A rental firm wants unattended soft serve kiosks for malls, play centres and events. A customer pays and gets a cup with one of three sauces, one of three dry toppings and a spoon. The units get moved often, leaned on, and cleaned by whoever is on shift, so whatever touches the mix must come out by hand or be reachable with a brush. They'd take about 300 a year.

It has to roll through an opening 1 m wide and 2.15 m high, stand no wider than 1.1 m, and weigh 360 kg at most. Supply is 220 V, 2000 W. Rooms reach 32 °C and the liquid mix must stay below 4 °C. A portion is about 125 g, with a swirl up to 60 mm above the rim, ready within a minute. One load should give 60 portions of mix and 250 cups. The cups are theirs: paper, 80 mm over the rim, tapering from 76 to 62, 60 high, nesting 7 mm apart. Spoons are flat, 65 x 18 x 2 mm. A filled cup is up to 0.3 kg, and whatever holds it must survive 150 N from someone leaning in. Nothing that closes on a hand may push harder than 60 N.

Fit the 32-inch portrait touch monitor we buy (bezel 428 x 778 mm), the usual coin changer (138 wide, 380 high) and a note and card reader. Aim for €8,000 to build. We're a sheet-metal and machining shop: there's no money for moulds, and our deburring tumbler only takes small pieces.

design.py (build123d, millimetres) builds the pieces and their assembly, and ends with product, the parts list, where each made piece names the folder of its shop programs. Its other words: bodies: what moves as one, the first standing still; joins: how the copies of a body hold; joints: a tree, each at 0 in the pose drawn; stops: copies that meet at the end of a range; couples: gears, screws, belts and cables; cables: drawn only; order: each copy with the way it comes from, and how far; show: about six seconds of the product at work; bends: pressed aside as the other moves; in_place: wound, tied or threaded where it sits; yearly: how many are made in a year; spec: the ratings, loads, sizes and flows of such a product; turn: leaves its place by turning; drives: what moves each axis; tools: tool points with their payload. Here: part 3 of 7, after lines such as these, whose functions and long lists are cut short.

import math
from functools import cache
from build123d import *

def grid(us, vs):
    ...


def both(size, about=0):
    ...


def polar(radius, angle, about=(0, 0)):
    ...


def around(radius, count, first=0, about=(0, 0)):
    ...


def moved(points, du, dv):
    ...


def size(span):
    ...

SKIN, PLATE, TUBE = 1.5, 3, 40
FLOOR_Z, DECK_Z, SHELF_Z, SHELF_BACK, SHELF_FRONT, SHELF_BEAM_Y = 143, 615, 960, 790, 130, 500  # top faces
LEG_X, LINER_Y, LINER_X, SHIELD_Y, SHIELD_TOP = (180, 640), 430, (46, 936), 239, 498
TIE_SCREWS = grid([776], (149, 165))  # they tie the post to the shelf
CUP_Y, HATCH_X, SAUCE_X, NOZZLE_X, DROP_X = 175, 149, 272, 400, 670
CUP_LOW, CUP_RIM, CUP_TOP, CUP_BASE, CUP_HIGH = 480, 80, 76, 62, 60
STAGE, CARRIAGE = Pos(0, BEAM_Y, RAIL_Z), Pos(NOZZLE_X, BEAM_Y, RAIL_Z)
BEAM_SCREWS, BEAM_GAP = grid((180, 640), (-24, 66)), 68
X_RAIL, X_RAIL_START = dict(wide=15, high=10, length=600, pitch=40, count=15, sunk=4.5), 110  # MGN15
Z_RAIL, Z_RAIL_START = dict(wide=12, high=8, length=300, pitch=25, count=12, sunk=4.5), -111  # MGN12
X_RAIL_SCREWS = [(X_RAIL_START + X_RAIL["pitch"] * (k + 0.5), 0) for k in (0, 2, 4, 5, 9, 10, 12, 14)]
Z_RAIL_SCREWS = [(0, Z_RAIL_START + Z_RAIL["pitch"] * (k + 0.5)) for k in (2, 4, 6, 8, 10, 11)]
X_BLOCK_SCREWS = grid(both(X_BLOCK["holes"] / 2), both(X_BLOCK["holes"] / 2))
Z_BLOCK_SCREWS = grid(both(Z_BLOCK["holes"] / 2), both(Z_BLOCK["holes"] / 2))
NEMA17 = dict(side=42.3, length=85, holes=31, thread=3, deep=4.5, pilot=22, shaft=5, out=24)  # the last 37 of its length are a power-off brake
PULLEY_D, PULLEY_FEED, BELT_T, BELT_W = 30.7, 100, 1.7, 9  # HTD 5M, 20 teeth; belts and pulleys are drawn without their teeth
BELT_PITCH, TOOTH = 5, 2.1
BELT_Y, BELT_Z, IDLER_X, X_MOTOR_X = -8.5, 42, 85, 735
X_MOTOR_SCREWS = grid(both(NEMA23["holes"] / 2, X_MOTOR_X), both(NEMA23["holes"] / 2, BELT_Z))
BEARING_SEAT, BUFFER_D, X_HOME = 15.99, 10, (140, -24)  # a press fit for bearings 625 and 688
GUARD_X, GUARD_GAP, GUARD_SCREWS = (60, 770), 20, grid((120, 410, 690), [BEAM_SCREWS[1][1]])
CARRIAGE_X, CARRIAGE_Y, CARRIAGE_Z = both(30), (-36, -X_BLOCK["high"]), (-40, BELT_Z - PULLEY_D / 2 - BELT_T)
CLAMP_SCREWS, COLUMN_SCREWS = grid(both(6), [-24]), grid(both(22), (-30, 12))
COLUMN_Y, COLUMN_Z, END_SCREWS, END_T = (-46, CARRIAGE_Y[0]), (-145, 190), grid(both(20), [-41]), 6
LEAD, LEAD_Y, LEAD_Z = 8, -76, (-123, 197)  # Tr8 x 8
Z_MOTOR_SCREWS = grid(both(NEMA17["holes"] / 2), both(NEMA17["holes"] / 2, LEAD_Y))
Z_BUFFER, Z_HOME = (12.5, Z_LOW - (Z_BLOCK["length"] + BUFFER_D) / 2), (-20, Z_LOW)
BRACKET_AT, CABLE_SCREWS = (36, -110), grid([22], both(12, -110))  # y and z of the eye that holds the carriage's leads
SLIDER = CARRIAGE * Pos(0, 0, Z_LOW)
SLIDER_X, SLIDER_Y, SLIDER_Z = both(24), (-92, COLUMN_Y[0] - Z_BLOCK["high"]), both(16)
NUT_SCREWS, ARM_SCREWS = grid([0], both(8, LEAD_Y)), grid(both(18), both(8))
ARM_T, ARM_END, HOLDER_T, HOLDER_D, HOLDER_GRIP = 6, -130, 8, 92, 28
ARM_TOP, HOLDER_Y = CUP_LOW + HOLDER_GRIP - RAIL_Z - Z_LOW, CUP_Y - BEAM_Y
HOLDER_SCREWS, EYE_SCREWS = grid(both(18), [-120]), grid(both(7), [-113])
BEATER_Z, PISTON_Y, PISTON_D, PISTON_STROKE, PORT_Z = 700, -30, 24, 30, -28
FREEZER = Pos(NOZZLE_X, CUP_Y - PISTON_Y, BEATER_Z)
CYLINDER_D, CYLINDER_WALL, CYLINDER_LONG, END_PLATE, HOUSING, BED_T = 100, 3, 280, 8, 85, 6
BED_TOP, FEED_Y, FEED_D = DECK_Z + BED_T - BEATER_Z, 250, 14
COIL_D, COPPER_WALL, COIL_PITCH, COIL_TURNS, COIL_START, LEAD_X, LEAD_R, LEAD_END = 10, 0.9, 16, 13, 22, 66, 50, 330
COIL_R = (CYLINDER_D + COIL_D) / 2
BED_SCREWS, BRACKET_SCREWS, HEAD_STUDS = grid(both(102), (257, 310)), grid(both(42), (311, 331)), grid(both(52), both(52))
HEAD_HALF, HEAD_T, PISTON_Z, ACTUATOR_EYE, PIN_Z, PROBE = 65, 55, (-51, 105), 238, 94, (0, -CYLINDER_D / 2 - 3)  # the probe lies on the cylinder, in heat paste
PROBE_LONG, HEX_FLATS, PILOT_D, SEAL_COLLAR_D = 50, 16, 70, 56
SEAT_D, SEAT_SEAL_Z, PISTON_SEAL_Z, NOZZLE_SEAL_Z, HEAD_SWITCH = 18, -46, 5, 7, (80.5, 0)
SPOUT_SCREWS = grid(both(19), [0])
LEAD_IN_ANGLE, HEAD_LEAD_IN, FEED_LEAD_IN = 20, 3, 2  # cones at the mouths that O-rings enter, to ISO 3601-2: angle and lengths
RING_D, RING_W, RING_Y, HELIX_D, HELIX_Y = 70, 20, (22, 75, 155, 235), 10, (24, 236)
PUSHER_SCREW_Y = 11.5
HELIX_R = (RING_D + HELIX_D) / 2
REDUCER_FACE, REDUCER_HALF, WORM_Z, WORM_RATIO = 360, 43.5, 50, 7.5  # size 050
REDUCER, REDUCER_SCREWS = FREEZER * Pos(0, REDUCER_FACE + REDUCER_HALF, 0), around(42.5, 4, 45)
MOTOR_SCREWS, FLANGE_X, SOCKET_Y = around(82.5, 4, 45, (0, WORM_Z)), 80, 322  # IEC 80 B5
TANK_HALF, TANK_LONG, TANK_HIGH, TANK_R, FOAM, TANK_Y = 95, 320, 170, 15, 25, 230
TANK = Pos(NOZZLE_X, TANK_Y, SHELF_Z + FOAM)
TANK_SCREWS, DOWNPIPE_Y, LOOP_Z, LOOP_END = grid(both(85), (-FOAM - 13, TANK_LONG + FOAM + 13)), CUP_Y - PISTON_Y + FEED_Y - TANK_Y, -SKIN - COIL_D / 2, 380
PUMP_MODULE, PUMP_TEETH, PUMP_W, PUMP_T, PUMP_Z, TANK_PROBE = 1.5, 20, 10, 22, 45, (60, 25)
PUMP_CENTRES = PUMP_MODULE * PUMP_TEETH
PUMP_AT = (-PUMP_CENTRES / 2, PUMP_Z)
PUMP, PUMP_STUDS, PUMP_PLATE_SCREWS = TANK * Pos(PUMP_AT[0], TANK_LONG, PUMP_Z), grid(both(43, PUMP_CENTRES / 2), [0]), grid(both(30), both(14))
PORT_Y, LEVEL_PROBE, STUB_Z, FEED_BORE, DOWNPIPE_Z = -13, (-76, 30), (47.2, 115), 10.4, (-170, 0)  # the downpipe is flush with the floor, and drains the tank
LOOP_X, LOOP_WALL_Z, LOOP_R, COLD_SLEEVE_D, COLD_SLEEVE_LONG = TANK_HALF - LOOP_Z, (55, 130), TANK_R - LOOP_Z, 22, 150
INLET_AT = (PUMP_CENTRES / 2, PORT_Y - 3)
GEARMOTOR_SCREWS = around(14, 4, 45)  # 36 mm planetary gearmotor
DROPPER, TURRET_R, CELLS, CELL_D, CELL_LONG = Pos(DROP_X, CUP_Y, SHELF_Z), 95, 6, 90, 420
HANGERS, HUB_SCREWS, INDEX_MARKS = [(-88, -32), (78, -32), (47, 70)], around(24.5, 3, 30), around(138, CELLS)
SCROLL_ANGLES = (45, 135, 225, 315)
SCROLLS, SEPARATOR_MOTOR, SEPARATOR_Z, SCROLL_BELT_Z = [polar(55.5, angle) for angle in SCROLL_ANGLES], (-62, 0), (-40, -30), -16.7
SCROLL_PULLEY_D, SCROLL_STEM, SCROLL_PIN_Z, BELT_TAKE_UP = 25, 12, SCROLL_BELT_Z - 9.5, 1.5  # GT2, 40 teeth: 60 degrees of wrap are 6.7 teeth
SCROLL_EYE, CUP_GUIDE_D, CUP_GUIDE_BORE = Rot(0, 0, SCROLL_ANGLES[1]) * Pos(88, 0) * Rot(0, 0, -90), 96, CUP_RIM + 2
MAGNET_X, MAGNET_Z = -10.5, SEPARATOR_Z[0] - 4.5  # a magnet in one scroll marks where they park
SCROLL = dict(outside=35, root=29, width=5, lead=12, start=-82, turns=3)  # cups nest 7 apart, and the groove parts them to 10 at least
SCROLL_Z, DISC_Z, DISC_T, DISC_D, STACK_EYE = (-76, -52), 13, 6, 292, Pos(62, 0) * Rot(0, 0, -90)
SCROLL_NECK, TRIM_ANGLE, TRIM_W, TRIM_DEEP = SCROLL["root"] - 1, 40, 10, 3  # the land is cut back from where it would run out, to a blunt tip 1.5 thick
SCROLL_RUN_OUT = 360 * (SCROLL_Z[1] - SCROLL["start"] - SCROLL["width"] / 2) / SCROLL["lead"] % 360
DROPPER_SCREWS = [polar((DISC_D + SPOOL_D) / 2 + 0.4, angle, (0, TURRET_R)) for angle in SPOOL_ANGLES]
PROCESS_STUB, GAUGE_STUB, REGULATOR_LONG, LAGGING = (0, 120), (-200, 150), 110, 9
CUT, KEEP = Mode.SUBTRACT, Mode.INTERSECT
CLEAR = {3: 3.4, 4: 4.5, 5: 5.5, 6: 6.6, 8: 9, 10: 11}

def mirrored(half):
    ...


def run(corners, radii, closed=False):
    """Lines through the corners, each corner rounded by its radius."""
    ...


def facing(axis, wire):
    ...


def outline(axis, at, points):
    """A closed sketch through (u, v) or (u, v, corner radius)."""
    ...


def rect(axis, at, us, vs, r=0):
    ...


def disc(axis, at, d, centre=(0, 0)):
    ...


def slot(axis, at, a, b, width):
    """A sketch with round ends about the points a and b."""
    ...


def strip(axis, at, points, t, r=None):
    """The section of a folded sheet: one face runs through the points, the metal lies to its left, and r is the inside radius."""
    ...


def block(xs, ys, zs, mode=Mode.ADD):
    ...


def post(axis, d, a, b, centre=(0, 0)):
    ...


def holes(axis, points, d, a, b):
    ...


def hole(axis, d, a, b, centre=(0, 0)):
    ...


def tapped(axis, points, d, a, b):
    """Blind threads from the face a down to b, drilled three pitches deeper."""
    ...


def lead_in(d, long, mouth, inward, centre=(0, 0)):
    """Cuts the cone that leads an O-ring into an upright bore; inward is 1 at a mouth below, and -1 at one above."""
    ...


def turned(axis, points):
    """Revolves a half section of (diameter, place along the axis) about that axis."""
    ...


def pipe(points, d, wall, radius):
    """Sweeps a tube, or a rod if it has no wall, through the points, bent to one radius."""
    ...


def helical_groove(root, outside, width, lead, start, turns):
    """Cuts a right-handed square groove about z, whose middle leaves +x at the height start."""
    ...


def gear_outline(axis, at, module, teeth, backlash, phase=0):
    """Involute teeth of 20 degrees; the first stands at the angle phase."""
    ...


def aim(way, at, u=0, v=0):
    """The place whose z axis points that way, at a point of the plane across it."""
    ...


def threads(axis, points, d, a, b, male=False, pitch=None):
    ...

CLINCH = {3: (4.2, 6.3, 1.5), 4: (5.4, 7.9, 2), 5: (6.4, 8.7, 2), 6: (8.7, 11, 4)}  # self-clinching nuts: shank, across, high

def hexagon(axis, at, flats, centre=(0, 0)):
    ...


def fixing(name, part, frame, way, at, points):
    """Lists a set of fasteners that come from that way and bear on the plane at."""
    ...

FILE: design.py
def make_x_carriage():
    front, back = CARRIAGE_Y
    with BuildPart() as carriage:
        block(CARRIAGE_X, CARRIAGE_Y, CARRIAGE_Z)
        block(CARRIAGE_X, (back, BELT_Y + 5), (18, CARRIAGE_Z[1]))  # the belt's lower jaw
        holes("y", X_BLOCK_SCREWS, CLEAR[3], front, back)
        holes("y", X_BLOCK_SCREWS, 6, front, back - 8.5)
        holes("y", COLUMN_SCREWS, 5, front, back)
        tapped("z", CLAMP_SCREWS, 4, CARRIAGE_Z[1], CARRIAGE_Z[1] - 10)
    return carriage.part


def make_belt_clamp():
    with BuildPart() as clamp:
        block(both(20), (-34, BELT_Y + 5), (0, 6))
        block(both(20), (BELT_Y - 6, BELT_Y + 5), (0, BELT_T - 0.2), CUT)  # squeezes the belt's back
        extrude([slot("z", 0, (k * BELT_PITCH, BELT_Y - 4.3), (k * BELT_PITCH, BELT_Y + 9), 3.3) for k in range(-3, 4)], BELT_T + TOOTH, mode=CUT)  # and takes seven teeth
        holes("z", CLAMP_SCREWS, CLEAR[4], 0, 6)
    return clamp.part


def make_z_column():
    with BuildPart() as column:
        block(CARRIAGE_X, COLUMN_Y, COLUMN_Z)
        holes("y", Z_RAIL_SCREWS, 3, *COLUMN_Y)
        holes("y", COLUMN_SCREWS, CLEAR[5], *COLUMN_Y)
        holes("y", [Z_BUFFER, *CABLE_SCREWS], 4, *COLUMN_Y)
        hole("y", 8, *COLUMN_Y, Z_HOME)
        tapped("z", END_SCREWS, 4, COLUMN_Z[0], COLUMN_Z[0] + 12)
        tapped("z", END_SCREWS, 4, COLUMN_Z[1], COLUMN_Z[1] - 12)
    return column.part


def make_cable_bracket():
    back, (y, z) = COLUMN_Y[1], BRACKET_AT
    with BuildPart() as bracket:  # the leads are tied in its grommet, so that the loop doesn't pull on their plugs
        extrude(strip("z", z - 22, [(10, y + 18), (10, back), (CARRIAGE_X[1], back)], 2), 44)
        hole("x", 22, 10, 12, BRACKET_AT)
        holes("y", CABLE_SCREWS, CLEAR[4], back, back + 2)
    return bracket.part


def make_z_motor_plate():
    with BuildPart() as plate:
        extrude(rect("z", 0, CARRIAGE_X, (LEAD_Y - 24, COLUMN_Y[1]), 3), END_T)
        hole("z", NEMA17["pilot"] + 0.3, 0, END_T, (0, LEAD_Y))
        holes("z", Z_MOTOR_SCREWS, CLEAR[3], 0, END_T)
        holes("z", END_SCREWS, CLEAR[4], 0, END_T)
    return plate.part


def make_z_bearing_plate():
    with BuildPart() as plate:
        extrude(rect("z", 0, CARRIAGE_X, (LEAD_Y - 13, COLUMN_Y[1]), 3), 8)
        hole("z", 13, 0, 8, (0, LEAD_Y))
        hole("z", BEARING_SEAT, 2, 8, (0, LEAD_Y))
        holes("z", END_SCREWS, CLEAR[4], 0, 8)
    return plate.part


def make_lead_nut():
    with BuildPart() as nut:
        turned("z", [(8.1, -3.5), (22, -3.5), (22, 0), (10.2, 0), (10.2, 11), (8.1, 11)])
        holes("z", moved(NUT_SCREWS, 0, -LEAD_Y), 3.5, -3.5, 0)
    return nut.part


def make_coupling():
    with BuildPart() as coupling:
        turned("z", [(5, -15), (19, -15), (19, 10), (8, 10), (8, 0), (5, 0)])
    return coupling.part


def make_z_slider():
    front, back = SLIDER_Y
    with BuildPart() as slider:
        block(SLIDER_X, SLIDER_Y, SLIDER_Z)
        hole("z", 10.3, *SLIDER_Z, (0, LEAD_Y))
        holes("y", Z_BLOCK_SCREWS, CLEAR[3], front, back)
        holes("y", Z_BLOCK_SCREWS, 6, front, back - 13)
        tapped("y", ARM_SCREWS, 4, front, front + 10)
        tapped("z", NUT_SCREWS, 3, SLIDER_Z[0], SLIDER_Z[0] + 8)
    return slider.part


def make_arm():
    back = SLIDER_Y[0]
    with BuildPart() as arm:
        extrude(strip("x", SLIDER_X[0], [(back, SLIDER_Z[0]), (back, ARM_TOP), (ARM_END, ARM_TOP)], ARM_T, 12), size(SLIDER_X))
        holes("y", ARM_SCREWS, CLEAR[4], back - ARM_T, back)
        holes("z", HOLDER_SCREWS, 4, ARM_TOP - ARM_T, ARM_TOP)
    return arm.part


def cup_d(height):
    return CUP_BASE + (CUP_TOP - CUP_BASE) * height / CUP_HIGH


def make_cup_holder():
    with BuildPart() as holder:
        post("z", HOLDER_D, 0, HOLDER_T, (0, HOLDER_Y))
        extrude(rect("z", 0, both(26), (HOLDER_Y, -104), 4), HOLDER_T)
        hole("z", cup_d(HOLDER_GRIP + HOLDER_T), 0, HOLDER_T, (0, HOLDER_Y))  # the tapered cup hangs in this ring
        holes("z", HOLDER_SCREWS, CLEAR[4], 0, HOLDER_T)
        holes("z", EYE_SCREWS, 3, 0, HOLDER_T)
    return holder.part


def make_eye():
    with BuildPart() as eye:
        extrude(rect("z", 0, both(10), (-15, 5), 1.5), 9)
        post("y", 6, -16, -15, (0, 4.5))
        holes("z", moved(EYE_SCREWS, 0, -EYE_SCREWS[0][1]), 3.2, 0, 9)
    return eye.part


def make_cups(count, nest=7):
    """One cup, or a nested stack of them."""
    top = CUP_HIGH + nest * (count - 1)
    with BuildPart() as cups:
        rim = [(CUP_RIM, CUP_HIGH - 3), (CUP_RIM, top), (CUP_TOP - 1, top), (CUP_BASE - 1, top - CUP_HIGH + 1), (0, top - CUP_HIGH + 1)]
        turned("z", [(0, 0), (CUP_BASE, 0), (cup_d(CUP_HIGH - 3), CUP_HIGH - 3), *rim])
    return cups.part


fixing("x rail", "Cap screw M3x12", STAGE, "-y", X_RAIL["sunk"] - X_RAIL["high"], X_RAIL_SCREWS)
fixing("x motor", "Cap screw M4x16", STAGE, "-y", 0, X_MOTOR_SCREWS)
fixing("x pulley", "Set screw M4x6", STAGE, "+x", X_MOTOR_X + 9.5, [(BELT_Y + 9.5, BELT_Z)])
fixing("idler", "Cap screw M5x30", STAGE, "-y", BELT_Y - 5, [(IDLER_X, BELT_Z)])
fixing("guard", "Button screw M4x30", STAGE, "-y", -GUARD_GAP - 1, GUARD_SCREWS)
fixing("x beam", "Cap screw M6x90", STAGE, "-y", 0, BEAM_SCREWS)
fixing("x block", "Cap screw M3x12", CARRIAGE, "-y", CARRIAGE_Y[1] - 8.5, X_BLOCK_SCREWS)
fixing("belt clamp", "Cap screw M4x14", CARRIAGE, "+z", CARRIAGE_Z[1] + 6, CLAMP_SCREWS)
fixing("column", "Cap screw M5x20", CARRIAGE, "-y", COLUMN_Y[0], COLUMN_SCREWS)
fixing("cable bracket", "Button screw M4x8", CARRIAGE, "+y", COLUMN_Y[1] + 2, CABLE_SCREWS)
fixing("z rail", "Cap screw M3x10", CARRIAGE, "-y", COLUMN_Y[0] + Z_RAIL["sunk"] - Z_RAIL["high"], Z_RAIL_SCREWS)
fixing("z motor plate", "Cap screw M4x16", CARRIAGE, "-z", COLUMN_Z[0] - END_T, END_SCREWS)
fixing("z bearing plate", "Cap screw M4x16", CARRIAGE, "+z", COLUMN_Z[1] + 8, END_SCREWS)
fixing("z motor", "Cap screw M3x10", CARRIAGE, "+z", COLUMN_Z[0], Z_MOTOR_SCREWS)
fixing("z block", "Cap screw M3x16", SLIDER, "-y", SLIDER_Y[1] - 13, Z_BLOCK_SCREWS)
fixing("lead nut", "Cap screw M3x10", SLIDER, "-z", SLIDER_Z[0] - 3.5, NUT_SCREWS)
fixing("arm", "Button screw M4x14", SLIDER, "-y", SLIDER_Y[0] - ARM_T, ARM_SCREWS)
fixing("holder", "Button screw M4x14", SLIDER, "+z", ARM_TOP + HOLDER_T, HOLDER_SCREWS)
fixing("cup sensor", "Cap screw M3x16", SLIDER, "+z", ARM_TOP + HOLDER_T + 9, EYE_SCREWS)

# ======================================================================================================================
# Freezer: a stainless cylinder in a soldered copper coil, foamed in a TIG-welded housing
# ======================================================================================================================
LEADS = [(side * LEAD_X, -COIL_R) for side in (1, -1)]


def make_freezer_front_plate():
    half = [(HOUSING, BED_TOP), (HOUSING, HOUSING, 3), (30, HOUSING, 20), (30, ACTUATOR_EYE + 12, 10)]
    with BuildPart() as plate:
        extrude(outline("y", 0, mirrored(half)), END_PLATE)
        hole("y", CYLINDER_D + 0.2, 0, END_PLATE)
        holes("y", HEAD_STUDS + [(0, ACTUATOR_EYE)], 8, 0, END_PLATE)
        holes("y", [(HEAD_SWITCH[0], HEAD_SWITCH[1] + z) for z, _ in EYE_SCREWS], 3, 0, END_PLATE)
    return plate.part


def make_freezer_rear_plate():
    with BuildPart() as plate:
        extrude(outline("y", 0, [(-HOUSING, BED_TOP), (HOUSING, BED_TOP), (HOUSING, HOUSING, 3), (-HOUSING, HOUSING, 3)]), END_PLATE)
        hole("y", 48.2, 0, END_PLATE)
        holes("y", LEADS, COIL_D + 1, 0, END_PLATE)
        hole("y", 6.1, 0, END_PLATE, PROBE)
    return plate.part


def make_seal_housing():
    with BuildPart() as housing:  # seat for a lip seal 20 x 35 x 6
        turned("z", [(36, 0), (47, 0), (48, 0.5), (48, END_PLATE), (SEAL_COLLAR_D - 0.05, END_PLATE), (SEAL_COLLAR_D - 0.05, 13.5), (SEAL_COLLAR_D - 1, 14), (24, 14), (24, 6), (35, 6), (35, 0.5)])
    return housing.part


def make_freezing_cylinder():
    with BuildPart() as cylinder:  # precision-drawn tube, honed to size after it is welded and its coil is soldered on
        turned("y", [(CYLINDER_D - 2 * CYLINDER_WALL, 0), (CYLINDER_D, 0), (CYLINDER_D, CYLINDER_LONG), (CYLINDER_D - 2 * CYLINDER_WALL, CYLINDER_LONG)])
        hole("z", FEED_D + 0.1, 0, CYLINDER_D, (0, FEED_Y))
    return cylinder.part


def make_feed_stub():
    with BuildPart() as stub:
        turned("z", [(FEED_BORE, 0), (FEED_D, 0), (FEED_D, size(STUB_Z)), (FEED_BORE, size(STUB_Z))])
    return stub.part


COIL_END = COIL_START + COIL_TURNS * COIL_PITCH


def make_evaporator_coil():
    turn = [Edge.make_helix(COIL_PITCH, COIL_PITCH, COIL_R).moved(Location(Plane((0, COIL_START + k * COIL_PITCH, 0), x_dir=(0, 0, -1), z_dir=(0, 1, 0)))) for k in range(COIL_TURNS)]
    inlet = [(LEAD_X, LEAD_END, -COIL_R), (LEAD_X, COIL_START, -COIL_R), (0, COIL_START, -COIL_R)]
    outlet = [(0, COIL_END, -COIL_R), (-LEAD_X, COIL_END, -COIL_R), (-LEAD_X, LEAD_END, -COIL_R)]
    path = Wire([*run([Vector(p) for p in inlet], [LEAD_R] * 3).edges(), *turn, *run([Vector(p) for p in outlet], [LEAD_R] * 3).edges()])
    mouth = Plane(inlet[0], z_dir=(0, -1, 0))
    with BuildPart() as coil:
        sweep(Face(Wire.make_circle(COIL_D / 2, mouth), [Wire.make_circle(COIL_D / 2 - COPPER_WALL, mouth)]), path)
    return coil.part


def make_freezer_bed():
    half = [(HOUSING, 0), (HOUSING, 245, 3), (112, 245, 6), (112, 370, 6)]
    with BuildPart() as bed:
        extrude(outline("z", 0, mirrored(half)), BED_T)
        holes("z", BED_SCREWS, CLEAR[6], 0, BED_T)
        holes("z", BRACKET_SCREWS, 6, 0, BED_T)
    return bed.part


def make_freezer_cover():
    with BuildPart() as cover:
        extrude(strip("y", END_PLATE, [(HOUSING, BED_TOP), (HOUSING, HOUSING), (-HOUSING, HOUSING), (-HOUSING, BED_TOP)], SKIN), CYLINDER_LONG - END_PLATE)
        hole("z", FEED_D + 1, 0, HOUSING, (0, FEED_Y))
    return cover.part


def make_freezer_foam():
    inner, ys = HOUSING - SKIN, (END_PLATE, CYLINDER_LONG)
    with BuildPart() as foam:
        extrude(rect("y", ys[0], both(inner), (BED_TOP, inner), SKIN), size(ys))
        hole("y", CYLINDER_D, *ys)
        hole("y", CYLINDER_D + 2 * COIL_D + 1, ys[0], COIL_END + 6)
        block(both(LEAD_X + 6), ys, both(6, -COIL_R), CUT)
        hole("z", FEED_D, 0, HOUSING, (0, FEED_Y))
    return foam.part


def make_probe():
    with BuildPart() as probe:
        turned("z", [(0, -PROBE_LONG), (6, -PROBE_LONG), (6, 0), (9, 0), (9, 8), (0, 8)])
    return probe.part


def make_drive_bracket(stock=0):
    with BuildPart() as bracket:  # its bored pilot takes the reducer's spigot from behind and the centring sleeve from the front
        extrude(strip("x", -54, [(300, BED_TOP), (REDUCER_FACE, BED_TOP), (REDUCER_FACE, 54)], 6, 8), 108)
        hole("y", PILOT_D - 2 * stock, REDUCER_FACE - 6, REDUCER_FACE)
        holes("y", REDUCER_SCREWS, CLEAR[8], REDUCER_FACE - 6, REDUCER_FACE)
        holes("z", BRACKET_SCREWS, CLEAR[6], BED_TOP, BED_TOP + 6)
    return bracket.part


def make_centring_sleeve():
    d, long = PILOT_D - 0.05, REDUCER_FACE - 2.5 - CYLINDER_LONG - END_PLATE
    with BuildPart() as sleeve:  # sets the reducer on the seal's axis
        turned("z", [(SEAL_COLLAR_D + 1, 0), (d, 0), (d, long - 0.5), (d - 1, long), (SEAL_COLLAR_D, long), (SEAL_COLLAR_D, 0.5)])
        hole("y", 8, 0, d, (0, 16))  # a leak at the seal shows here
    return sleeve.part


def make_bed_lagging():
    under = BED_TOP - BED_T
    with BuildPart() as sheet:  # keeps the cold bed from sweating over the cup and the carrier
        block(both(HOUSING), (0, LINER_Y - FREEZER.position.Y), (under - LAGGING, under))
        block(both(HEAD_HALF - 1), (-6, 0), (under - LAGGING, -HEAD_HALF - 1))
    return sheet.part


def make_reducer():
    with BuildPart() as case:
        extrude(rect("y", -REDUCER_HALF, both(54), (-60, 84), 14), 2 * REDUCER_HALF)
        post("y", PILOT_D - 0.04, -REDUCER_HALF - 2, REDUCER_HALF + 2)
        post("x", 62, -60, FLANGE_X - 10, (0, WORM_Z))
        post("x", 200, FLANGE_X - 10, FLANGE_X, (0, WORM_Z))
        hole("y", 40.06, -50, 50)
        hole("y", 80, -12.1, 12.1)
        hole("x", 20.06, -50.1, 36, (0, WORM_Z))
        hole("x", 30.06, 35.9, FLANGE_X, (0, WORM_Z))
        holes("x", MOTOR_SCREWS, CLEAR[10], FLANGE_X - 10, FLANGE_X)
        holes("y", REDUCER_SCREWS, 8, -REDUCER_HALF, 12 - REDUCER_HALF)
    return case.part


def make_worm_wheel():
    with BuildPart() as wheel:
        turned("y", [(25, -46), (40, -46), (40, -12), (79, -12), (79, 12), (40, 12), (40, 46), (25, 46)])
        block(both(4), (-46, 46), (0, 15.8), CUT)
    return wheel.part


def make_worm():
    with BuildPart() as worm:
        turned("x", [(0, -50), (20, -50), (20, 36), (30, 36), (30, 76), (19, 76), (19, 40), (0, 40)])
        block((40, 76), both(3), (0, 12.3), CUT)
    return worm.part


def make_beater_motor():
    with BuildPart() as motor:
        turned("x", [(19.06, 0), (200, 0), (200, 12), (110, 12), (134, 30), (134, 180), (156, 180), (156, 245, 14), (0, 245), (0, 215), (19.06, 215), (19.06, 160.1), (71, 160.1), (71, 49.9), (19.06, 49.9)])
        extrude([outline("x", 44, [polar(60, a - 1.5), polar(77, a - 1), polar(77, a + 1), polar(60, a + 1.5)]) for a in range(0, 360, 20) if not 50 < a < 130], 136)  # cooling fins
        extrude(rect("z", 50, (60, 150), both(42), 6), 58)  # terminal box
        holes("x", moved(MOTOR_SCREWS, 0, -WORM_Z), 12, 0, 12)
    return motor.part


def make_beater_rotor():
    with BuildPart() as rotor:
        turned("x", [(0, -40), (19, -40), (19, 50), (70, 50), (70, 160), (19, 160), (19, 212), (0, 212)])
        extrude(slot("z", 6, (-33, 0), (-9, 0), 6), 6)  # its key
    return rotor.part


def make_drive_socket(finished=True):
    front = SOCKET_FRONT
    with BuildPart() as socket:
        turned("y", [(HEX_FLATS + 1, front), (35, front), (36, front + 0.5), (36, -46), (24.98, -46), (24.98, 44.5), (24, 45), (0, 45), (0, front + 26), (HEX_FLATS, front + 26), (HEX_FLATS, front + 0.5)])
        tapped("y", [(0, 0)], 8, 45, 25)
        if finished:
            extrude(outline("y", front, around((HEX_FLATS + 0.1) / math.sqrt(3), 6, 90)), 20, mode=CUT)
            extrude(slot("z", 8.5, (0, -21), (0, 21), 8), 5, mode=CUT)
    return socket.part


SOCKET_FRONT = SOCKET_Y - REDUCER_FACE - REDUCER_HALF


def make_beater_shaft(hexagonal=True):
    front, end = RING_Y[3] - RING_W / 2, SOCKET_Y + 18
    with BuildPart() as shaft:
        turned("y", [(0, front), (19, front), (20, front + 0.5), (20, SOCKET_Y - 4), (18.6, SOCKET_Y - 1), (18.6, end), (0, end)])  # the cone leads it into the lip seal
        if hexagonal:
            hole("y", 22, SOCKET_Y, end)
            extrude(outline("y", SOCKET_Y, around(HEX_FLATS / math.sqrt(3), 6, 90)), 18)
    return shaft.part


def on_beater(y, ahead=90):
    """The place on the beater's axis at y, turned this far from the first helix."""
    return FREEZER * Pos(0, y, 0) * Rot(0, 180 * (y - HELIX_Y[0]) / size(HELIX_Y) + ahead, 0)


def make_beater_hub():
    with BuildPart() as hub:
        turned("y", [(20.1, -RING_W / 2), (RING_D, -RING_W / 2), (RING_D, RING_W / 2), (20.1, RING_W / 2)])
        tapped("z", [(0, 0)], 5, RING_D / 2, RING_D / 2 - 9)
    return hub.part


def make_beater_ring():
    with BuildPart() as ring:
        turned("y", [(RING_D - 10, -RING_W / 2), (RING_D, -RING_W / 2), (RING_D, RING_W / 2), (RING_D - 10, RING_W / 2)])
        hole("z", 5, 0, RING_D)
    return ring.part


HELIX_STEP = 22.5  # the rod is wound as a row of bends, one every so many degrees

HELIX_BENDS = [(*polar(HELIX_R / math.cos(math.radians(HELIX_STEP / 2)), HELIX_STEP * (k + 0.5)), size(HELIX_Y) * (k + 0.5) * HELIX_STEP / 180) for k in range(8)]
HELIX = [(x, y, z) for z, x, y in [(HELIX_R, 0, 0), *HELIX_BENDS, (-HELIX_R, 0, size(HELIX_Y))]]


def make_beater_helix():
    with BuildPart() as helix:
        pipe(HELIX, HELIX_D, 0, 70)
    return helix.part


# Each blade floats on a shoulder screw and rocks on its heel: a silicone washer presses its edge on the wall, and the cream presses it harder.
BLADE_Y, BLADE_UNDER, BLADE_TOP, SHOULDER = (-53, 41), 37.3, 42, (6, 8)
BLADE = [(-9, 34), (-7, 34.4), (-7, BLADE_UNDER), (8, BLADE_UNDER), polar(CYLINDER_D / 2 - CYLINDER_WALL, 73), (11.5, 45.2), (6, BLADE_TOP), (-9, BLADE_TOP)]
BLADES = [on_beater(y, ahead) for y, ahead in zip(RING_Y[1:], (90, 270, 90))]


def make_scraper_blade():
    with BuildPart() as blade:
        extrude(outline("y", BLADE_Y[0], BLADE), size(BLADE_Y))
        hole("z", CLEAR[SHOULDER[0]], 30, 45)
    return blade.part


def make_blade_screw():
    d, long = SHOULDER
    with BuildPart() as screw:
        turned("z", [(0, -5), (5, -5), (5, 0), (d, 0), (d, long), (10, long), (10, long + 2.5), (0, long + 2.5)])
        extrude(hexagon("z", long, 3), 2.5, mode=CUT)
    return screw.part


def make_end_pusher():
    """Three vanes that drive the cream to the port; their tips are the beater's front bush."""
    long = 16
    with BuildPart() as pusher:
        post("y", CYLINDER_D - 2 * CYLINDER_WALL - 0.4, 0, long)
        for a in (0, 120, 240):
            extrude(outline("y", 0, [polar(60, a + 14), (*polar(40, a + 24), 7), (*polar(44, a + 51), 20), (*polar(40, a + 78), 7), polar(60, a + 106), polar(90, a + 60)]), long, mode=CUT)
        hole("y", RING_D + 0.1, 0, long)
        hole("x", 4, 0, CYLINDER_D / 2, (PUSHER_SCREW_Y, 0))
    return pusher.part


def make_dispense_head():
    with BuildPart() as head:
        extrude(rect("y", -HEAD_T, both(HEAD_HALF - 1), both(HEAD_HALF), 14), HEAD_T)
        post("y", CYLINDER_D - 2 * CYLINDER_WALL - 0.4, 0, 4)
        hole("y", 109, -2.4, 0)  # groove for an O-ring 102 x 3
        post("y", 101, -2.4, 0)
        hole("z", PISTON_D, -HEAD_HALF, HEAD_HALF, (0, PISTON_Y))
        for inward in (1, -1):  # the nozzle's seal enters from below, and the piston's from above
            lead_in(PISTON_D, HEAD_LEAD_IN, -inward * HEAD_HALF, inward, (0, PISTON_Y))
        hole("y", 18, PISTON_Y, 4, (0, PORT_Z))
        hole("y", 11.9, -12, 4)
        holes("y", HEAD_STUDS, CLEAR[8], -HEAD_T, 0)
        tapped("z", moved(SPOUT_SCREWS, 0, PISTON_Y), 4, -HEAD_HALF, 12 - HEAD_HALF)
    return head.part


def make_idler_rod():
    with BuildPart() as rod:  # 16 deep in the head, and 9 short of the beater's shaft, so it can't leave its hole
        post("y", 12, 0, 228)
    return rod.part


NOZZLE_STAR = [polar(8.5 if k % 2 else 6.1, 30 * k) for k in range(12)]


SPOUT, PISTON = FREEZER * Pos(0, PISTON_Y, -HEAD_HALF), FREEZER * Pos(0, PISTON_Y, 0)


def gland(d, root, z, width=3.4):
    """The corners of an O-ring's groove in a turned face."""
    return [(d, z - width / 2), (root, z - width / 2), (root, z + width / 2), (d, z + width / 2)]


def make_nozzle(star=True):
    """Its upper bore is the valve's seat, just under the head's port."""
    d = PISTON_D - 0.1
    with BuildPart() as nozzle:
        turned("z", [(11.5, -20), (21, -20), (26, -4), (46, -4), (46, 0), (d, 0), *gland(d, 20, NOZZLE_SEAL_Z), (d, 26.5), (d - 1, 27), (SEAT_D + 2.5, 27), (SEAT_D, 24), (SEAT_D, 12), (11.5, 12)])
        if star:
            extrude(outline("z", -20, NOZZLE_STAR), 32, mode=CUT)
            holes("z", SPOUT_SCREWS, CLEAR[4], -4, 0)
    return nozzle.part


def make_piston():
    """Its slim end shuts the nozzle's seat, so neither seal crosses the port."""
    (tip, top), d, end = PISTON_Z, PISTON_D - 0.1, SEAT_D - 0.1
    with BuildPart() as piston:
        turned("z", [(0, tip), (end - 2, tip), (end, tip + 1.5), *gland(end, 14, SEAT_SEAL_Z), (end, -17), (d - 1, -17), (d, -16), *gland(d, 20, PISTON_SEAL_Z),
                     (d, top - 0.5), (d - 1, top), (13, top), (12.1, top - 0.5), (12.1, top - 22), (0, top - 22)])
        hole("x", 6.2, -d, d, (0, PIN_Z))
    return piston.part


def make_hand_nut():
    with BuildPart() as nut:
        post("z", 16, 0, 14)
        extrude([slot("z", 14, (-14, 0), (14, 0), 11), slot("z", 14, (0, -14), (0, 14), 11)], 10)
        hole("z", 8, 0, 24)
    return nut.part


def make_valve_actuator():
    with BuildPart() as actuator:
        extrude(rect("z", 140, both(14), both(14), 5), 86)
        extrude(rect("z", 200, (-14, 52), both(18), 12), 26)
        post("z", 34, 135, 200, (33, 0))
        extrude(slot("y", -10, (0, 228), (0, ACTUATOR_EYE), 22), 20)
        hole("y", 8.2, -10, 10, (0, ACTUATOR_EYE))
        hole("z", 12.06, 140, 215)
    return actuator.part


def make_actuator_rod():
    with BuildPart() as rod:
        post("z", 12, PISTON_Z[1] - 21.5, 215 - PISTON_STROKE)
        hole("x", 6, -6, 6, (0, PIN_Z))
    return rod.part


def make_release_screw():
    with BuildPart() as screw:
        turned("z", [(0, -25), (5, -25), (6, -24.5), (6, 0), (12, 0), (12, 10), (24, 10), (24, 15), (0, 15)])
    return screw.part


def make_knurled_screw():
    with BuildPart() as screw:  # its collar keeps the knob clear of the nozzle's cone
        turned("z", [(0, -14), (4, -14), (4, 0), (8, 0), (8, 4), (12, 4), (12, 12), (0, 12)])
    return screw.part


def make_actuator_spacer():
    long = -PISTON_Y - 10
    with BuildPart() as spacer:
        turned("z", [(8.2, 0), (22, 0), (22, long - 0.5), (21, long), (8.2, long)])
    return spacer.part


# ======================================================================================================================
# Mix tank of 10 litres, foamed in its jacket, with the aerating gear pump inside
# ======================================================================================================================
JACKET_HALF, JACKET_Y = TANK_HALF + FOAM, (-FOAM, TANK_LONG + FOAM)


def trough(half, floor, ys, r):
    extrude(strip("y", ys[0], [(-half, TANK_HIGH), (-half, floor), (half, floor), (half, TANK_HIGH)], SKIN, r), size(ys))


def trough_outline(y, half, floor, r):
    return outline("y", y, [(-half, TANK_HIGH), (-half, floor, r), (half, floor, r), (half, TANK_HIGH)])


def make_tank_trough():
    with BuildPart() as tank:
        trough(TANK_HALF + SKIN, -SKIN, (0, TANK_LONG), TANK_R)
        hole("z", FEED_D + 0.2, -SKIN, 0, (0, DOWNPIPE_Y))
    return tank.part


def make_tank_front():
    with BuildPart() as end:
        extrude(trough_outline(-SKIN, TANK_HALF + SKIN, -SKIN, TANK_R + SKIN), SKIN)
    return end.part


def make_tank_rear():
    with BuildPart() as end:
        extrude(trough_outline(TANK_LONG, TANK_HALF + SKIN, -SKIN, TANK_R + SKIN), SKIN)
        hole("y", 12, TANK_LONG, TANK_LONG + SKIN, PUMP_AT)
        hole("y", 10.1, TANK_LONG, TANK_LONG + SKIN, LEVEL_PROBE)
        hole("y", 6.1, TANK_LONG, TANK_LONG + SKIN, TANK_PROBE)  # the probe stands in the mix
    return end.part


def make_tank_jacket():
    with BuildPart() as jacket:
        trough(JACKET_HALF, -FOAM, (JACKET_Y[0] + SKIN, JACKET_Y[1] - SKIN), SKIN)
        hole("z", COLD_SLEEVE_D + 12, -FOAM, 0, (0, DOWNPIPE_Y))
    return jacket.part


def jacket_end(face, way):
    """An end of the jacket, with a foot that points that way along y."""
    line = [(face, TANK_HIGH), (face, SKIN - FOAM), (face + way * 22, SKIN - FOAM)]
    extrude(strip("x", -JACKET_HALF, line if way < 0 else line[::-1], SKIN), 2 * JACKET_HALF)
    holes("z", [p for p in TANK_SCREWS if (p[1] - face) * way > 0], CLEAR[5], -FOAM, 0)


def make_jacket_front():
    with BuildPart() as end:
        jacket_end(JACKET_Y[0], -1)
    return end.part


def make_jacket_rear():
    ys = (JACKET_Y[1] - SKIN, JACKET_Y[1])
    with BuildPart() as end:
        jacket_end(JACKET_Y[1], 1)
        hole("y", 38, *ys, PUMP_AT)
        holes("y", moved(PUMP_PLATE_SCREWS, *PUMP_AT), CLINCH[3][0], *ys)
        holes("y", grid(both(LOOP_X), LOOP_WALL_Z[1:]), COIL_D + 1, *ys)
        hole("y", 6.1, *ys, TANK_PROBE)
        hole("y", 10.1, *ys, LEVEL_PROBE)
    return end.part


def make_tank_rim():
    with BuildPart() as rim:
        extrude(rect("z", 0, both(JACKET_HALF), JACKET_Y, 1), SKIN)
        extrude(rect("z", 0, both(TANK_HALF), (0, TANK_LONG), 1), SKIN, mode=CUT)
    return rim.part


def make_tank_lid():
    x, y = JACKET_HALF + 2.5, TANK_LONG / 2 + FOAM + 2.5
    with BuildPart() as lid:  # four flanges keep it on the rim
        extrude(strip("x", 2.5 - x, [(y, -12), (y, 1), (-y, 1), (-y, -12)], 1), 2 * x - 5)
        extrude(strip("y", 2.5 - y, [(x, -12), (x, 1), (-x, 1), (-x, -12)], 1), 2 * y - 5)
        hole("z", CLEAR[5], 0, 1)
    return lid.part


def make_lid_lagging():
    with BuildPart() as sheet:
        extrude(rect("z", 0, both(JACKET_HALF), both(TANK_LONG / 2 + FOAM), 5), 13)
        hole("z", 50, 0, 13)
    return sheet.part


def make_lid_knob():
    with BuildPart() as knob:
        turned("z", [(5, 0), (14, 0), (14, 14, 3), (32, 18, 2), (32, 26, 4), (0, 26), (0, 12), (5, 12)])
    return knob.part


def make_tank_foam():
    with BuildPart() as foam:
        extrude(trough_outline(JACKET_Y[0] + SKIN, JACKET_HALF - SKIN, SKIN - FOAM, SKIN), size(JACKET_Y) - 2 * SKIN)
        extrude(trough_outline(-SKIN, TANK_HALF + SKIN, -SKIN, TANK_R + SKIN), TANK_LONG + 2 * SKIN, mode=CUT)
        for x in both(LOOP_X):  # the room of the cooling loop
            block(both(5.5, x), (24, JACKET_Y[1]), (LOOP_WALL_Z[0] - 5.5, LOOP_WALL_Z[1] + 5.5), CUT)
        block(both(LOOP_X + 5.5), both(22, LOOP_CROSS_Y - 10), (LOOP_Z - 5.5, LOOP_WALL_Z[0]), CUT)
        hole("z", COLD_SLEEVE_D, -FOAM, 0, (0, DOWNPIPE_Y))
        hole("y", 44, TANK_LONG, JACKET_Y[1], PUMP_AT)
        holes("y", [TANK_PROBE, *moved(PUMP_PLATE_SCREWS, *PUMP_AT)], CLINCH[3][1], TANK_LONG, JACKET_Y[1])
        hole("y", 10.1, TANK_LONG, JACKET_Y[1], LEVEL_PROBE)
    return foam.part


def make_level_probe():
    with BuildPart() as probe:  # sealed in with food-grade silicone
        turned("z", [(0, -FOAM - 20), (4, -FOAM - 20), (4, -FOAM - 4), (10, -FOAM - 4), (10, 0), (16, 0), (16, 10), (0, 10)])
    return probe.part


# The loop runs twice along each wall, so that the mix circulates by itself, and crosses under the floor against the cold sleeve.
LOOP_CROSS_Y = DOWNPIPE_Y + (COLD_SLEEVE_D + COIL_D) / 2
COOLING_LOOP = mirrored([(-LOOP_X, y, z) for y, z in [(LOOP_END, LOOP_WALL_Z[1]), *grid([30], LOOP_WALL_Z[::-1]), *grid([LOOP_CROSS_Y], (LOOP_WALL_Z[0], LOOP_Z))]])


def make_cooling_loop():
    with BuildPart() as loop:
        pipe(COOLING_LOOP, COIL_D, COPPER_WALL, LOOP_R)
    return loop.part


def make_downpipe():
    with BuildPart() as tube:  # orbital-welded to the feed stub: one smooth, straight bore that a brush passes
        turned("z", [(FEED_BORE, 0), (FEED_D, 0), (FEED_D, size(DOWNPIPE_Z)), (FEED_BORE, size(DOWNPIPE_Z))])
        lead_in(FEED_BORE, FEED_LEAD_IN, size(DOWNPIPE_Z), -1)
    return tube.part


def make_check_valve():
    with BuildPart() as valve:  # lies under the feed tube's plug in the pump's outlet, and is picked out for washing; the bill is drawn round and open
        turned("z", [(4.6, 0), (FEED_BORE - 0.2, 0), (FEED_BORE - 0.2, 1.2), (5.8, 1.2), (4.8, 10), (3.8, 10)])
    return valve.part


def make_cold_sleeve():
    with BuildPart() as sleeve:  # carries the loop's cold down the downpipe: 1 W warms its far end by 1 K
        turned("z", [(FEED_D + 0.2, -COLD_SLEEVE_LONG), (COLD_SLEEVE_D, -COLD_SLEEVE_LONG), (COLD_SLEEVE_D, 0), (FEED_D + 0.2, 0)])
    return sleeve.part


def make_feed_sleeve():
    step, top = TANK.position.Z - SKIN - COLD_SLEEVE_LONG - BEATER_Z, SHELF_Z - PLATE - BEATER_Z
    with BuildPart() as shell:  # one of two halves, from the freezer's cover up to the shelf
        turned("z", [(FEED_D + 0.2, HOUSING), (46, HOUSING), (46, top), (COLD_SLEEVE_D + 0.2, top), (COLD_SLEEVE_D + 0.2, step), (FEED_D + 0.2, step)])
        split(bisect_by=Plane.YZ)
    return shell.part


def make_pickup_tube():
    with BuildPart() as tube:  # reaches to 3 over the tank's floor
        turned("z", [(4, 0), (6, 0), (6, PUMP_Z - 24), (4, PUMP_Z - 24)])
    return tube.part


def make_pump_hub():
    with BuildPart() as hub:
        turned("y", [(18, SKIN), (44, SKIN), (44, FOAM - SKIN), (38, FOAM - SKIN), (38, 7.5), (19, 7.5), (18, 7)])
    return hub.part


def pump_oval(y, width, reach=0):
    return slot("y", y, (-reach, 0), (PUMP_CENTRES + reach, 0), width)


def make_pump_body():
    floor = PUMP_W + 0.1 - PUMP_T
    with BuildPart() as body:
        extrude(pump_oval(-PUMP_T, 54, 10), PUMP_T)
        extrude(pump_oval(-PUMP_T, 44.7), 1.6, mode=CUT)  # O-ring groove
        extrude(pump_oval(-PUMP_T, 39.3), 1.6)
        holes("y", [(0, 0), (PUMP_CENTRES, 0)], PUMP_MODULE * (PUMP_TEETH + 2) + 0.2, -PUMP_T, floor)
        hole("y", 10.1, floor, 0)
        hole("y", 9.95, floor, 0, (PUMP_CENTRES, 0))
        holes("y", PUMP_STUDS, CLEAR[5], -PUMP_T, 0)
        hole("z", FEED_BORE, 15, 27, (PUMP_CENTRES / 2, PORT_Y))  # outlet
        lead_in(FEED_BORE, FEED_LEAD_IN, 27, -1, (PUMP_CENTRES / 2, PORT_Y))
        hole("z", 8, 6, 15, (PUMP_CENTRES / 2, PORT_Y))
        hole("z", 5.9, -27, -21, INLET_AT)
        hole("z", 5.6, -21, -18, INLET_AT)
        hole("z", 3, -18, -6, INLET_AT)  # the inlet meters the mix, and its suction draws the air
    return body.part


def make_pump_o_ring():
    line = pump_oval(0.8 - PUMP_T, 42).outer_wire()
    with BuildPart() as ring:
        sweep(Face(Wire.make_circle(1, Plane(line @ 0, z_dir=line % 0))), line)
    return ring.part


AIR_AT, AIR_Z, AIR_PORT, RELIEF_AT = (11, -PUMP_T - 6), (22, 120), (12.5, -8), (19, 11)  # the air tube ends above the full tank's level


def make_pump_cover():
    left, right, front = -37, PUMP_CENTRES + 37, -PUMP_T - 12
    with BuildPart() as cover:
        extrude(outline("y", front, [(left, -27, 26), (right, -27, 26), (right, 27, 26), (27, 27, 4), (27, 36, 3), (-1, 36, 3), (-1, 27, 4), (left, 27, 26)]), 12)
        extrude(outline("y", -PUMP_T, [(-1, 30.2), (27, 30.2), (27, 36, 3), (-1, 36, 3)]), 3.5)  # this lip holds the feed tube down
        holes("y", PUMP_STUDS, CLEAR[5], front, -PUMP_T)
        hole("z", 5.9, AIR_Z[0], 36, AIR_AT)
        hole("z", 5.6, -12, AIR_Z[0], AIR_AT)
        hole("y", 2, AIR_AT[1], -PUMP_T, AIR_PORT)  # air enters the tooth spaces while they are open to the inlet
        hole("y", 6, front, -PUMP_T, RELIEF_AT)
    return cover.part


def make_air_tube():
    with BuildPart() as tube:
        turned("z", [(4, 0), (6, 0), (6, size(AIR_Z)), (4, size(AIR_Z))])
    return tube.part


def make_air_jet():
    with BuildPart() as cap:
        turned("z", [(5.7, -8), (9, -8), (9, 2), (0.3, 2), (0.3, 0), (5.7, 0)])
    return cap.part


def make_relief_valve():
    with BuildPart() as valve:  # returns the pump's flow to the tank while the piston is shut
        post("z", 6, -11.5, 0)
        post("z", 14, 0, 20)  # knurled, to be turned by hand
        hole("z", 3, -11.5, 4)
        hole("z", 3, 16, 20)
    return valve.part


def pump_gear(teeth):
    extrude(gear_outline("z", 0, PUMP_MODULE, PUMP_TEETH, 0.15) if teeth else disc("z", 0, PUMP_MODULE * (PUMP_TEETH + 2)), PUMP_W)


def make_pump_drive_gear(teeth=True):
    with BuildPart() as gear:
        pump_gear(teeth)
        extrude(hexagon("z", 0, 8.05) if teeth else disc("z", 0, 8), PUMP_W, mode=CUT)
    return gear.part


def make_pump_idler_gear(teeth=True):
    with BuildPart() as gear:
        pump_gear(teeth)
        hole("z", 10.1, 0, PUMP_W)
    return gear.part


def make_pump_shaft(finished=True):
    tip, shoulder = 0.5 - PUMP_T, PUMP_W + 0.1 - PUMP_T
    with BuildPart() as shaft:
        turned("y", [(0, tip), (10, tip), (10, 7), (17, 7), (17, 22), (9, 22), (8.05, 21.5), (8.05, 8.7), (0, 8.7)])
        if finished:
            hole("y", 11, tip, shoulder)
            extrude(hexagon("y", tip, 7.85), shoulder - tip)
            hole("x", 4, 0, 9, (16, 0))
    return shaft.part


PUMP_DRIVE = PUMP * aim("-y", FOAM + 4)


def motor_seat(axis, points, a, b):
    """Pilot and screw holes for a 36 mm planetary gearmotor at each point."""
    holes(axis, points, 22.2, a, b)
    holes(axis, [q for p in points for q in moved(GEARMOTOR_SCREWS, *p)], CLEAR[3], a, b)


def make_pump_motor_plate():
    with BuildPart() as plate:
        extrude(rect("y", FOAM, both(37), both(22), 5), 4)
        motor_seat("y", [(0, 0)], FOAM, FOAM + 4)
        holes("y", PUMP_PLATE_SCREWS, CLEAR[3], FOAM, FOAM + 4)
    return plate.part


def make_gearmotor():
    with BuildPart() as motor:
        turned("z", [(8.06, 2), (22, 2), (22, 0), (36, 0), (36, -38), (35.6, -38), (35.6, -92), (14, -92), (14, -96), (0, -96), (0, -20.1), (20.6, -20.1), (20.6, -9.9), (8.06, -9.9)])
        holes("z", GEARMOTOR_SCREWS, 3, -6, 0)
    return motor.part


GEARMOTOR_THREADS = threads("z", GEARMOTOR_SCREWS, 3, 0, -6)


def make_gearmotor_output():
    with BuildPart() as output:
        turned("z", [(0, -20), (20, -20), (20, -10), (8, -10), (8, 19.5), (7, 20), (0, 20)])
        block((3.5, 5), both(4), (4, 20), CUT)  # the flat
    return output.part


def make_thumb_nut():
    with BuildPart() as nut:
        turned("z", [(5, 0), (10, 0), (10, 6.5), (20, 6.5), (20, 11.5), (5, 11.5)])
    return nut.part


FEED_PLUGS, FEED_SEAL_Z = [(0, TANK_LONG + PORT_Y, PUMP_Z + 27), (0, DOWNPIPE_Y, DOWNPIPE_Z[1])], -6
FEED_ENDS = [(x, y, z + 3) for x, y, z in FEED_PLUGS]
FEED_TUBE = [FEED_ENDS[0], *((x, FEED_ENDS[k][1], 125) for x, k in ((0, 0), (70, 0), (70, 1), (0, 1))), FEED_ENDS[1]]  # it goes round the cover's way out


def make_feed_plug():
    d = FEED_BORE - 0.2
    with BuildPart() as plug:
        turned("z", [(6, -11), (d - 1, -11), (d, -10), *gland(d, 8, FEED_SEAL_Z, 2), (d, 0), (18, 0), (18, 3), (7.9, 3), (7.9, 8), (6, 8)])
    return plug.part


def make_feed_tube():
    with BuildPart() as tube:
        pipe(FEED_TUBE, 10, 1, 25)
    return tube.part


fixing("bed", "Cap screw M6x14", FREEZER, "+z", BED_TOP, BED_SCREWS)
fixing("drive bracket", "Cap screw M6x12", FREEZER, "+z", BED_TOP + 6, BRACKET_SCREWS)
fixing("reducer", "Cap screw M8x16", FREEZER, "-y", REDUCER_FACE - 6, REDUCER_SCREWS)
fixing("beater motor", "Cap screw M10x35", REDUCER, "-x", FLANGE_X - 10, MOTOR_SCREWS)
fixing("beater motor nuts", "Nut M10", REDUCER, "+x", FLANGE_X + 12, MOTOR_SCREWS)
fixing("socket", "Cap screw M8x20", REDUCER, "+y", 49, [(0, 0)])
fixing("end pusher", "Set screw M4x10", FREEZER, "+x", RING_D / 2 + 10, [(5 + PUSHER_SCREW_Y, 0)])
fixing("nozzle", "Knurled screw M4x14", SPOUT, "-z", -4, SPOUT_SCREWS)
fixing("actuator", "Cap screw M8x50", FREEZER, "-y", PISTON_Y - 10, [(0, ACTUATOR_EYE)])
fixing("head switch", "Cap screw M3x16", FREEZER, "-y", -9, [(HEAD_SWITCH[0], HEAD_SWITCH[1] + z) for z, _ in EYE_SCREWS])
fixing("pump plate nuts", "Clinch nut M3", PUMP, "-y", FOAM - SKIN, PUMP_PLATE_SCREWS)
fixing("tank", "Button screw M5x8", TANK, "+z", SKIN - FOAM, TANK_SCREWS)
fixing("knob", "Button screw M5x10", TANK, "-z", TANK_HIGH + SKIN, [(0, TANK_LONG / 2)])
fixing("pump motor", "Button screw M3x8", PUMP_DRIVE, "+z", 4, GEARMOTOR_SCREWS)
fixing("pump shaft", "Set screw M4x5", PUMP, "+x", 8.5, [(16, 0)])
fixing("pump plate", "Button screw M3x8", PUMP, "+y", FOAM + 4, PUMP_PLATE_SCREWS)

# ======================================================================================================================
# Cup dropper: a six-cell turret over four scrolls, which peel off the lowest cup
# ======================================================================================================================
def make_dropper_deck():
    with BuildPart() as deck:
        extrude(rect("z", 0, both(148), both(148, TURRET_R), 12), PLATE)
        hole("z", CUP_GUIDE_D, 0, PLATE)
        holes("z", moved(INDEX_MARKS[:1], 0, TURRET_R), 8, 0, PLATE)
        holes("z", moved(TIE_SCREWS, -DROP_X, -CUP_Y), 11, 0, PLATE)  # room for the nuts of the post's tie
        motor_seat("z", [(0, TURRET_R)], 0, PLATE)
        holes("z", DROPPER_SCREWS + HANGERS, CLEAR[5], 0, PLATE)
    return deck.part


def make_hanger():
    with BuildPart() as hanger:
        turned("z", [(5, 0), (13, 0), (14, 0.5), (14, -SEPARATOR_Z[1] - 0.5), (13, -SEPARATOR_Z[1]), (5, -SEPARATOR_Z[1])])
    return hanger.part


STACK_EYE_SCREWS, SCROLL_EYE_SCREWS = ([tuple((at * Pos(x, 0, 0)).position)[:2] for x, _ in EYE_SCREWS] for at in (STACK_EYE, SCROLL_EYE))


def make_separator_plate():
    corners = [(-100, -54), (92, -54), (92, 0), (60, 82), (34, 82), (24, 72), (-40, 72), (-60, 82), (-100, 42)]
    seat = [(SEPARATOR_MOTOR, 22.2), *((p, CLEAR[3]) for p in moved(GEARMOTOR_SCREWS, *SEPARATOR_MOTOR))]
    with BuildPart() as plate:
        extrude(outline("z", SEPARATOR_Z[0], [(*p, 6) for p in corners]), size(SEPARATOR_Z))
        hole("z", CUP_GUIDE_BORE + 0.5, *SEPARATOR_Z)
        holes("z", SCROLLS, SCROLL_STEM + 0.1, *SEPARATOR_Z)
        extrude([slot("z", SEPARATOR_Z[0], (x - BELT_TAKE_UP, y), (x + BELT_TAKE_UP, y), d) for (x, y), d in seat], size(SEPARATOR_Z), mode=CUT)  # the motor slides to tension the belt
        holes("z", HANGERS, CLEAR[5], *SEPARATOR_Z)
        holes("z", STACK_EYE_SCREWS + SCROLL_EYE_SCREWS, 3, *SEPARATOR_Z)
    return plate.part


def make_cup_guide():
    bore, d, top, foot = CUP_GUIDE_BORE, CUP_GUIDE_D - 0.3, PLATE - 0.2, SEPARATOR_Z[1]
    with BuildPart() as guide:  # its cone centres a falling stack, and its sleeve leads it past the pulleys
        turned("z", [(bore, foot), (bore + 3, foot), (bore + 3, -9), (d + 4, -9), (d + 4, 0), (d, 0), (d, top), (bore + 10, top), (bore, -8)])
    return guide.part


def make_scroll_pulley():
    with BuildPart() as pulley:
        turned("z", [(SCROLL_STEM, -13), (22, -13), (22, -6), (SCROLL_PULLEY_D, -6), (SCROLL_PULLEY_D, 6), (SCROLL_STEM, 6)])
        hole("x", 3, -11, 11, (0, SCROLL_PIN_Z - SCROLL_BELT_Z))
    return pulley.part


def make_scroll(groove=True):
    (bottom, shoulder), under = SCROLL_Z, SEPARATOR_Z[0]
    with BuildPart() as scroll:  # the stack stands on the shoulder, and the groove takes one rim a turn; each scroll is set with its +x toward the cup
        turned("z", [(0, bottom), (SCROLL_NECK, bottom), (SCROLL["outside"], bottom + 3.5), (SCROLL["outside"], shoulder), (SCROLL_NECK, shoulder), (SCROLL_NECK, under - 0.2),
                     (SCROLL_STEM, under - 0.2), (SCROLL_STEM, -11), (SCROLL_STEM - 1, -10.5), (0, -10.5)])
        if groove:
            helical_groove(**SCROLL)
            with BuildSketch(Plane.XY.offset(shoulder)):
                with BuildLine():
                    trim = CenterArc((0, 0), (SCROLL_NECK + TRIM_W) / 2, SCROLL_RUN_OUT - TRIM_ANGLE, TRIM_ANGLE)
                SlotArc(trim, TRIM_W)
            extrude(amount=-TRIM_DEEP, mode=CUT)
            hole("x", 3, -SCROLL_STEM, SCROLL_STEM, (0, SCROLL_PIN_Z))  # the pin clocks the groove to the pulley
            hole("x", 5.9, -SCROLL["root"], MAGNET_X, (0, MAGNET_Z))
    return scroll.part


SEPARATOR_DRIVE = DROPPER * Pos(*SEPARATOR_MOTOR, SEPARATOR_Z[0])
SCROLL_PLACES = [DROPPER * Pos(*p, 0) * Rot(0, 0, angle + 180) for p, angle in zip(SCROLLS, SCROLL_ANGLES)]


def make_scroll_belt():
    centres = outline("z", -BELT_W / 2, [*SCROLLS[:2], SEPARATOR_MOTOR, *SCROLLS[2:]]).outer_wire()
    with BuildPart() as belt:
        extrude(facing("z", centres.offset_2d(SCROLL_PULLEY_D / 2 + BELT_T)), BELT_W)
        extrude(facing("z", centres.offset_2d(SCROLL_PULLEY_D / 2)), BELT_W, mode=CUT)
    return belt.part


def make_turret_hub():
    foot = PLATE + 0.1
    with BuildPart() as hub:  # its foot is the turret's thrust bearing
        turned("z", [(36, foot), (60, foot), (60, DISC_Z), (24, DISC_Z), (24, 29.5), (23, 30), (8.05, 30), (8.05, 6), (36, 6)])
        holes("z", HUB_SCREWS, 4, foot, DISC_Z)
        hole("x", 4, 0, 12, (0, 16))
    return hub.part
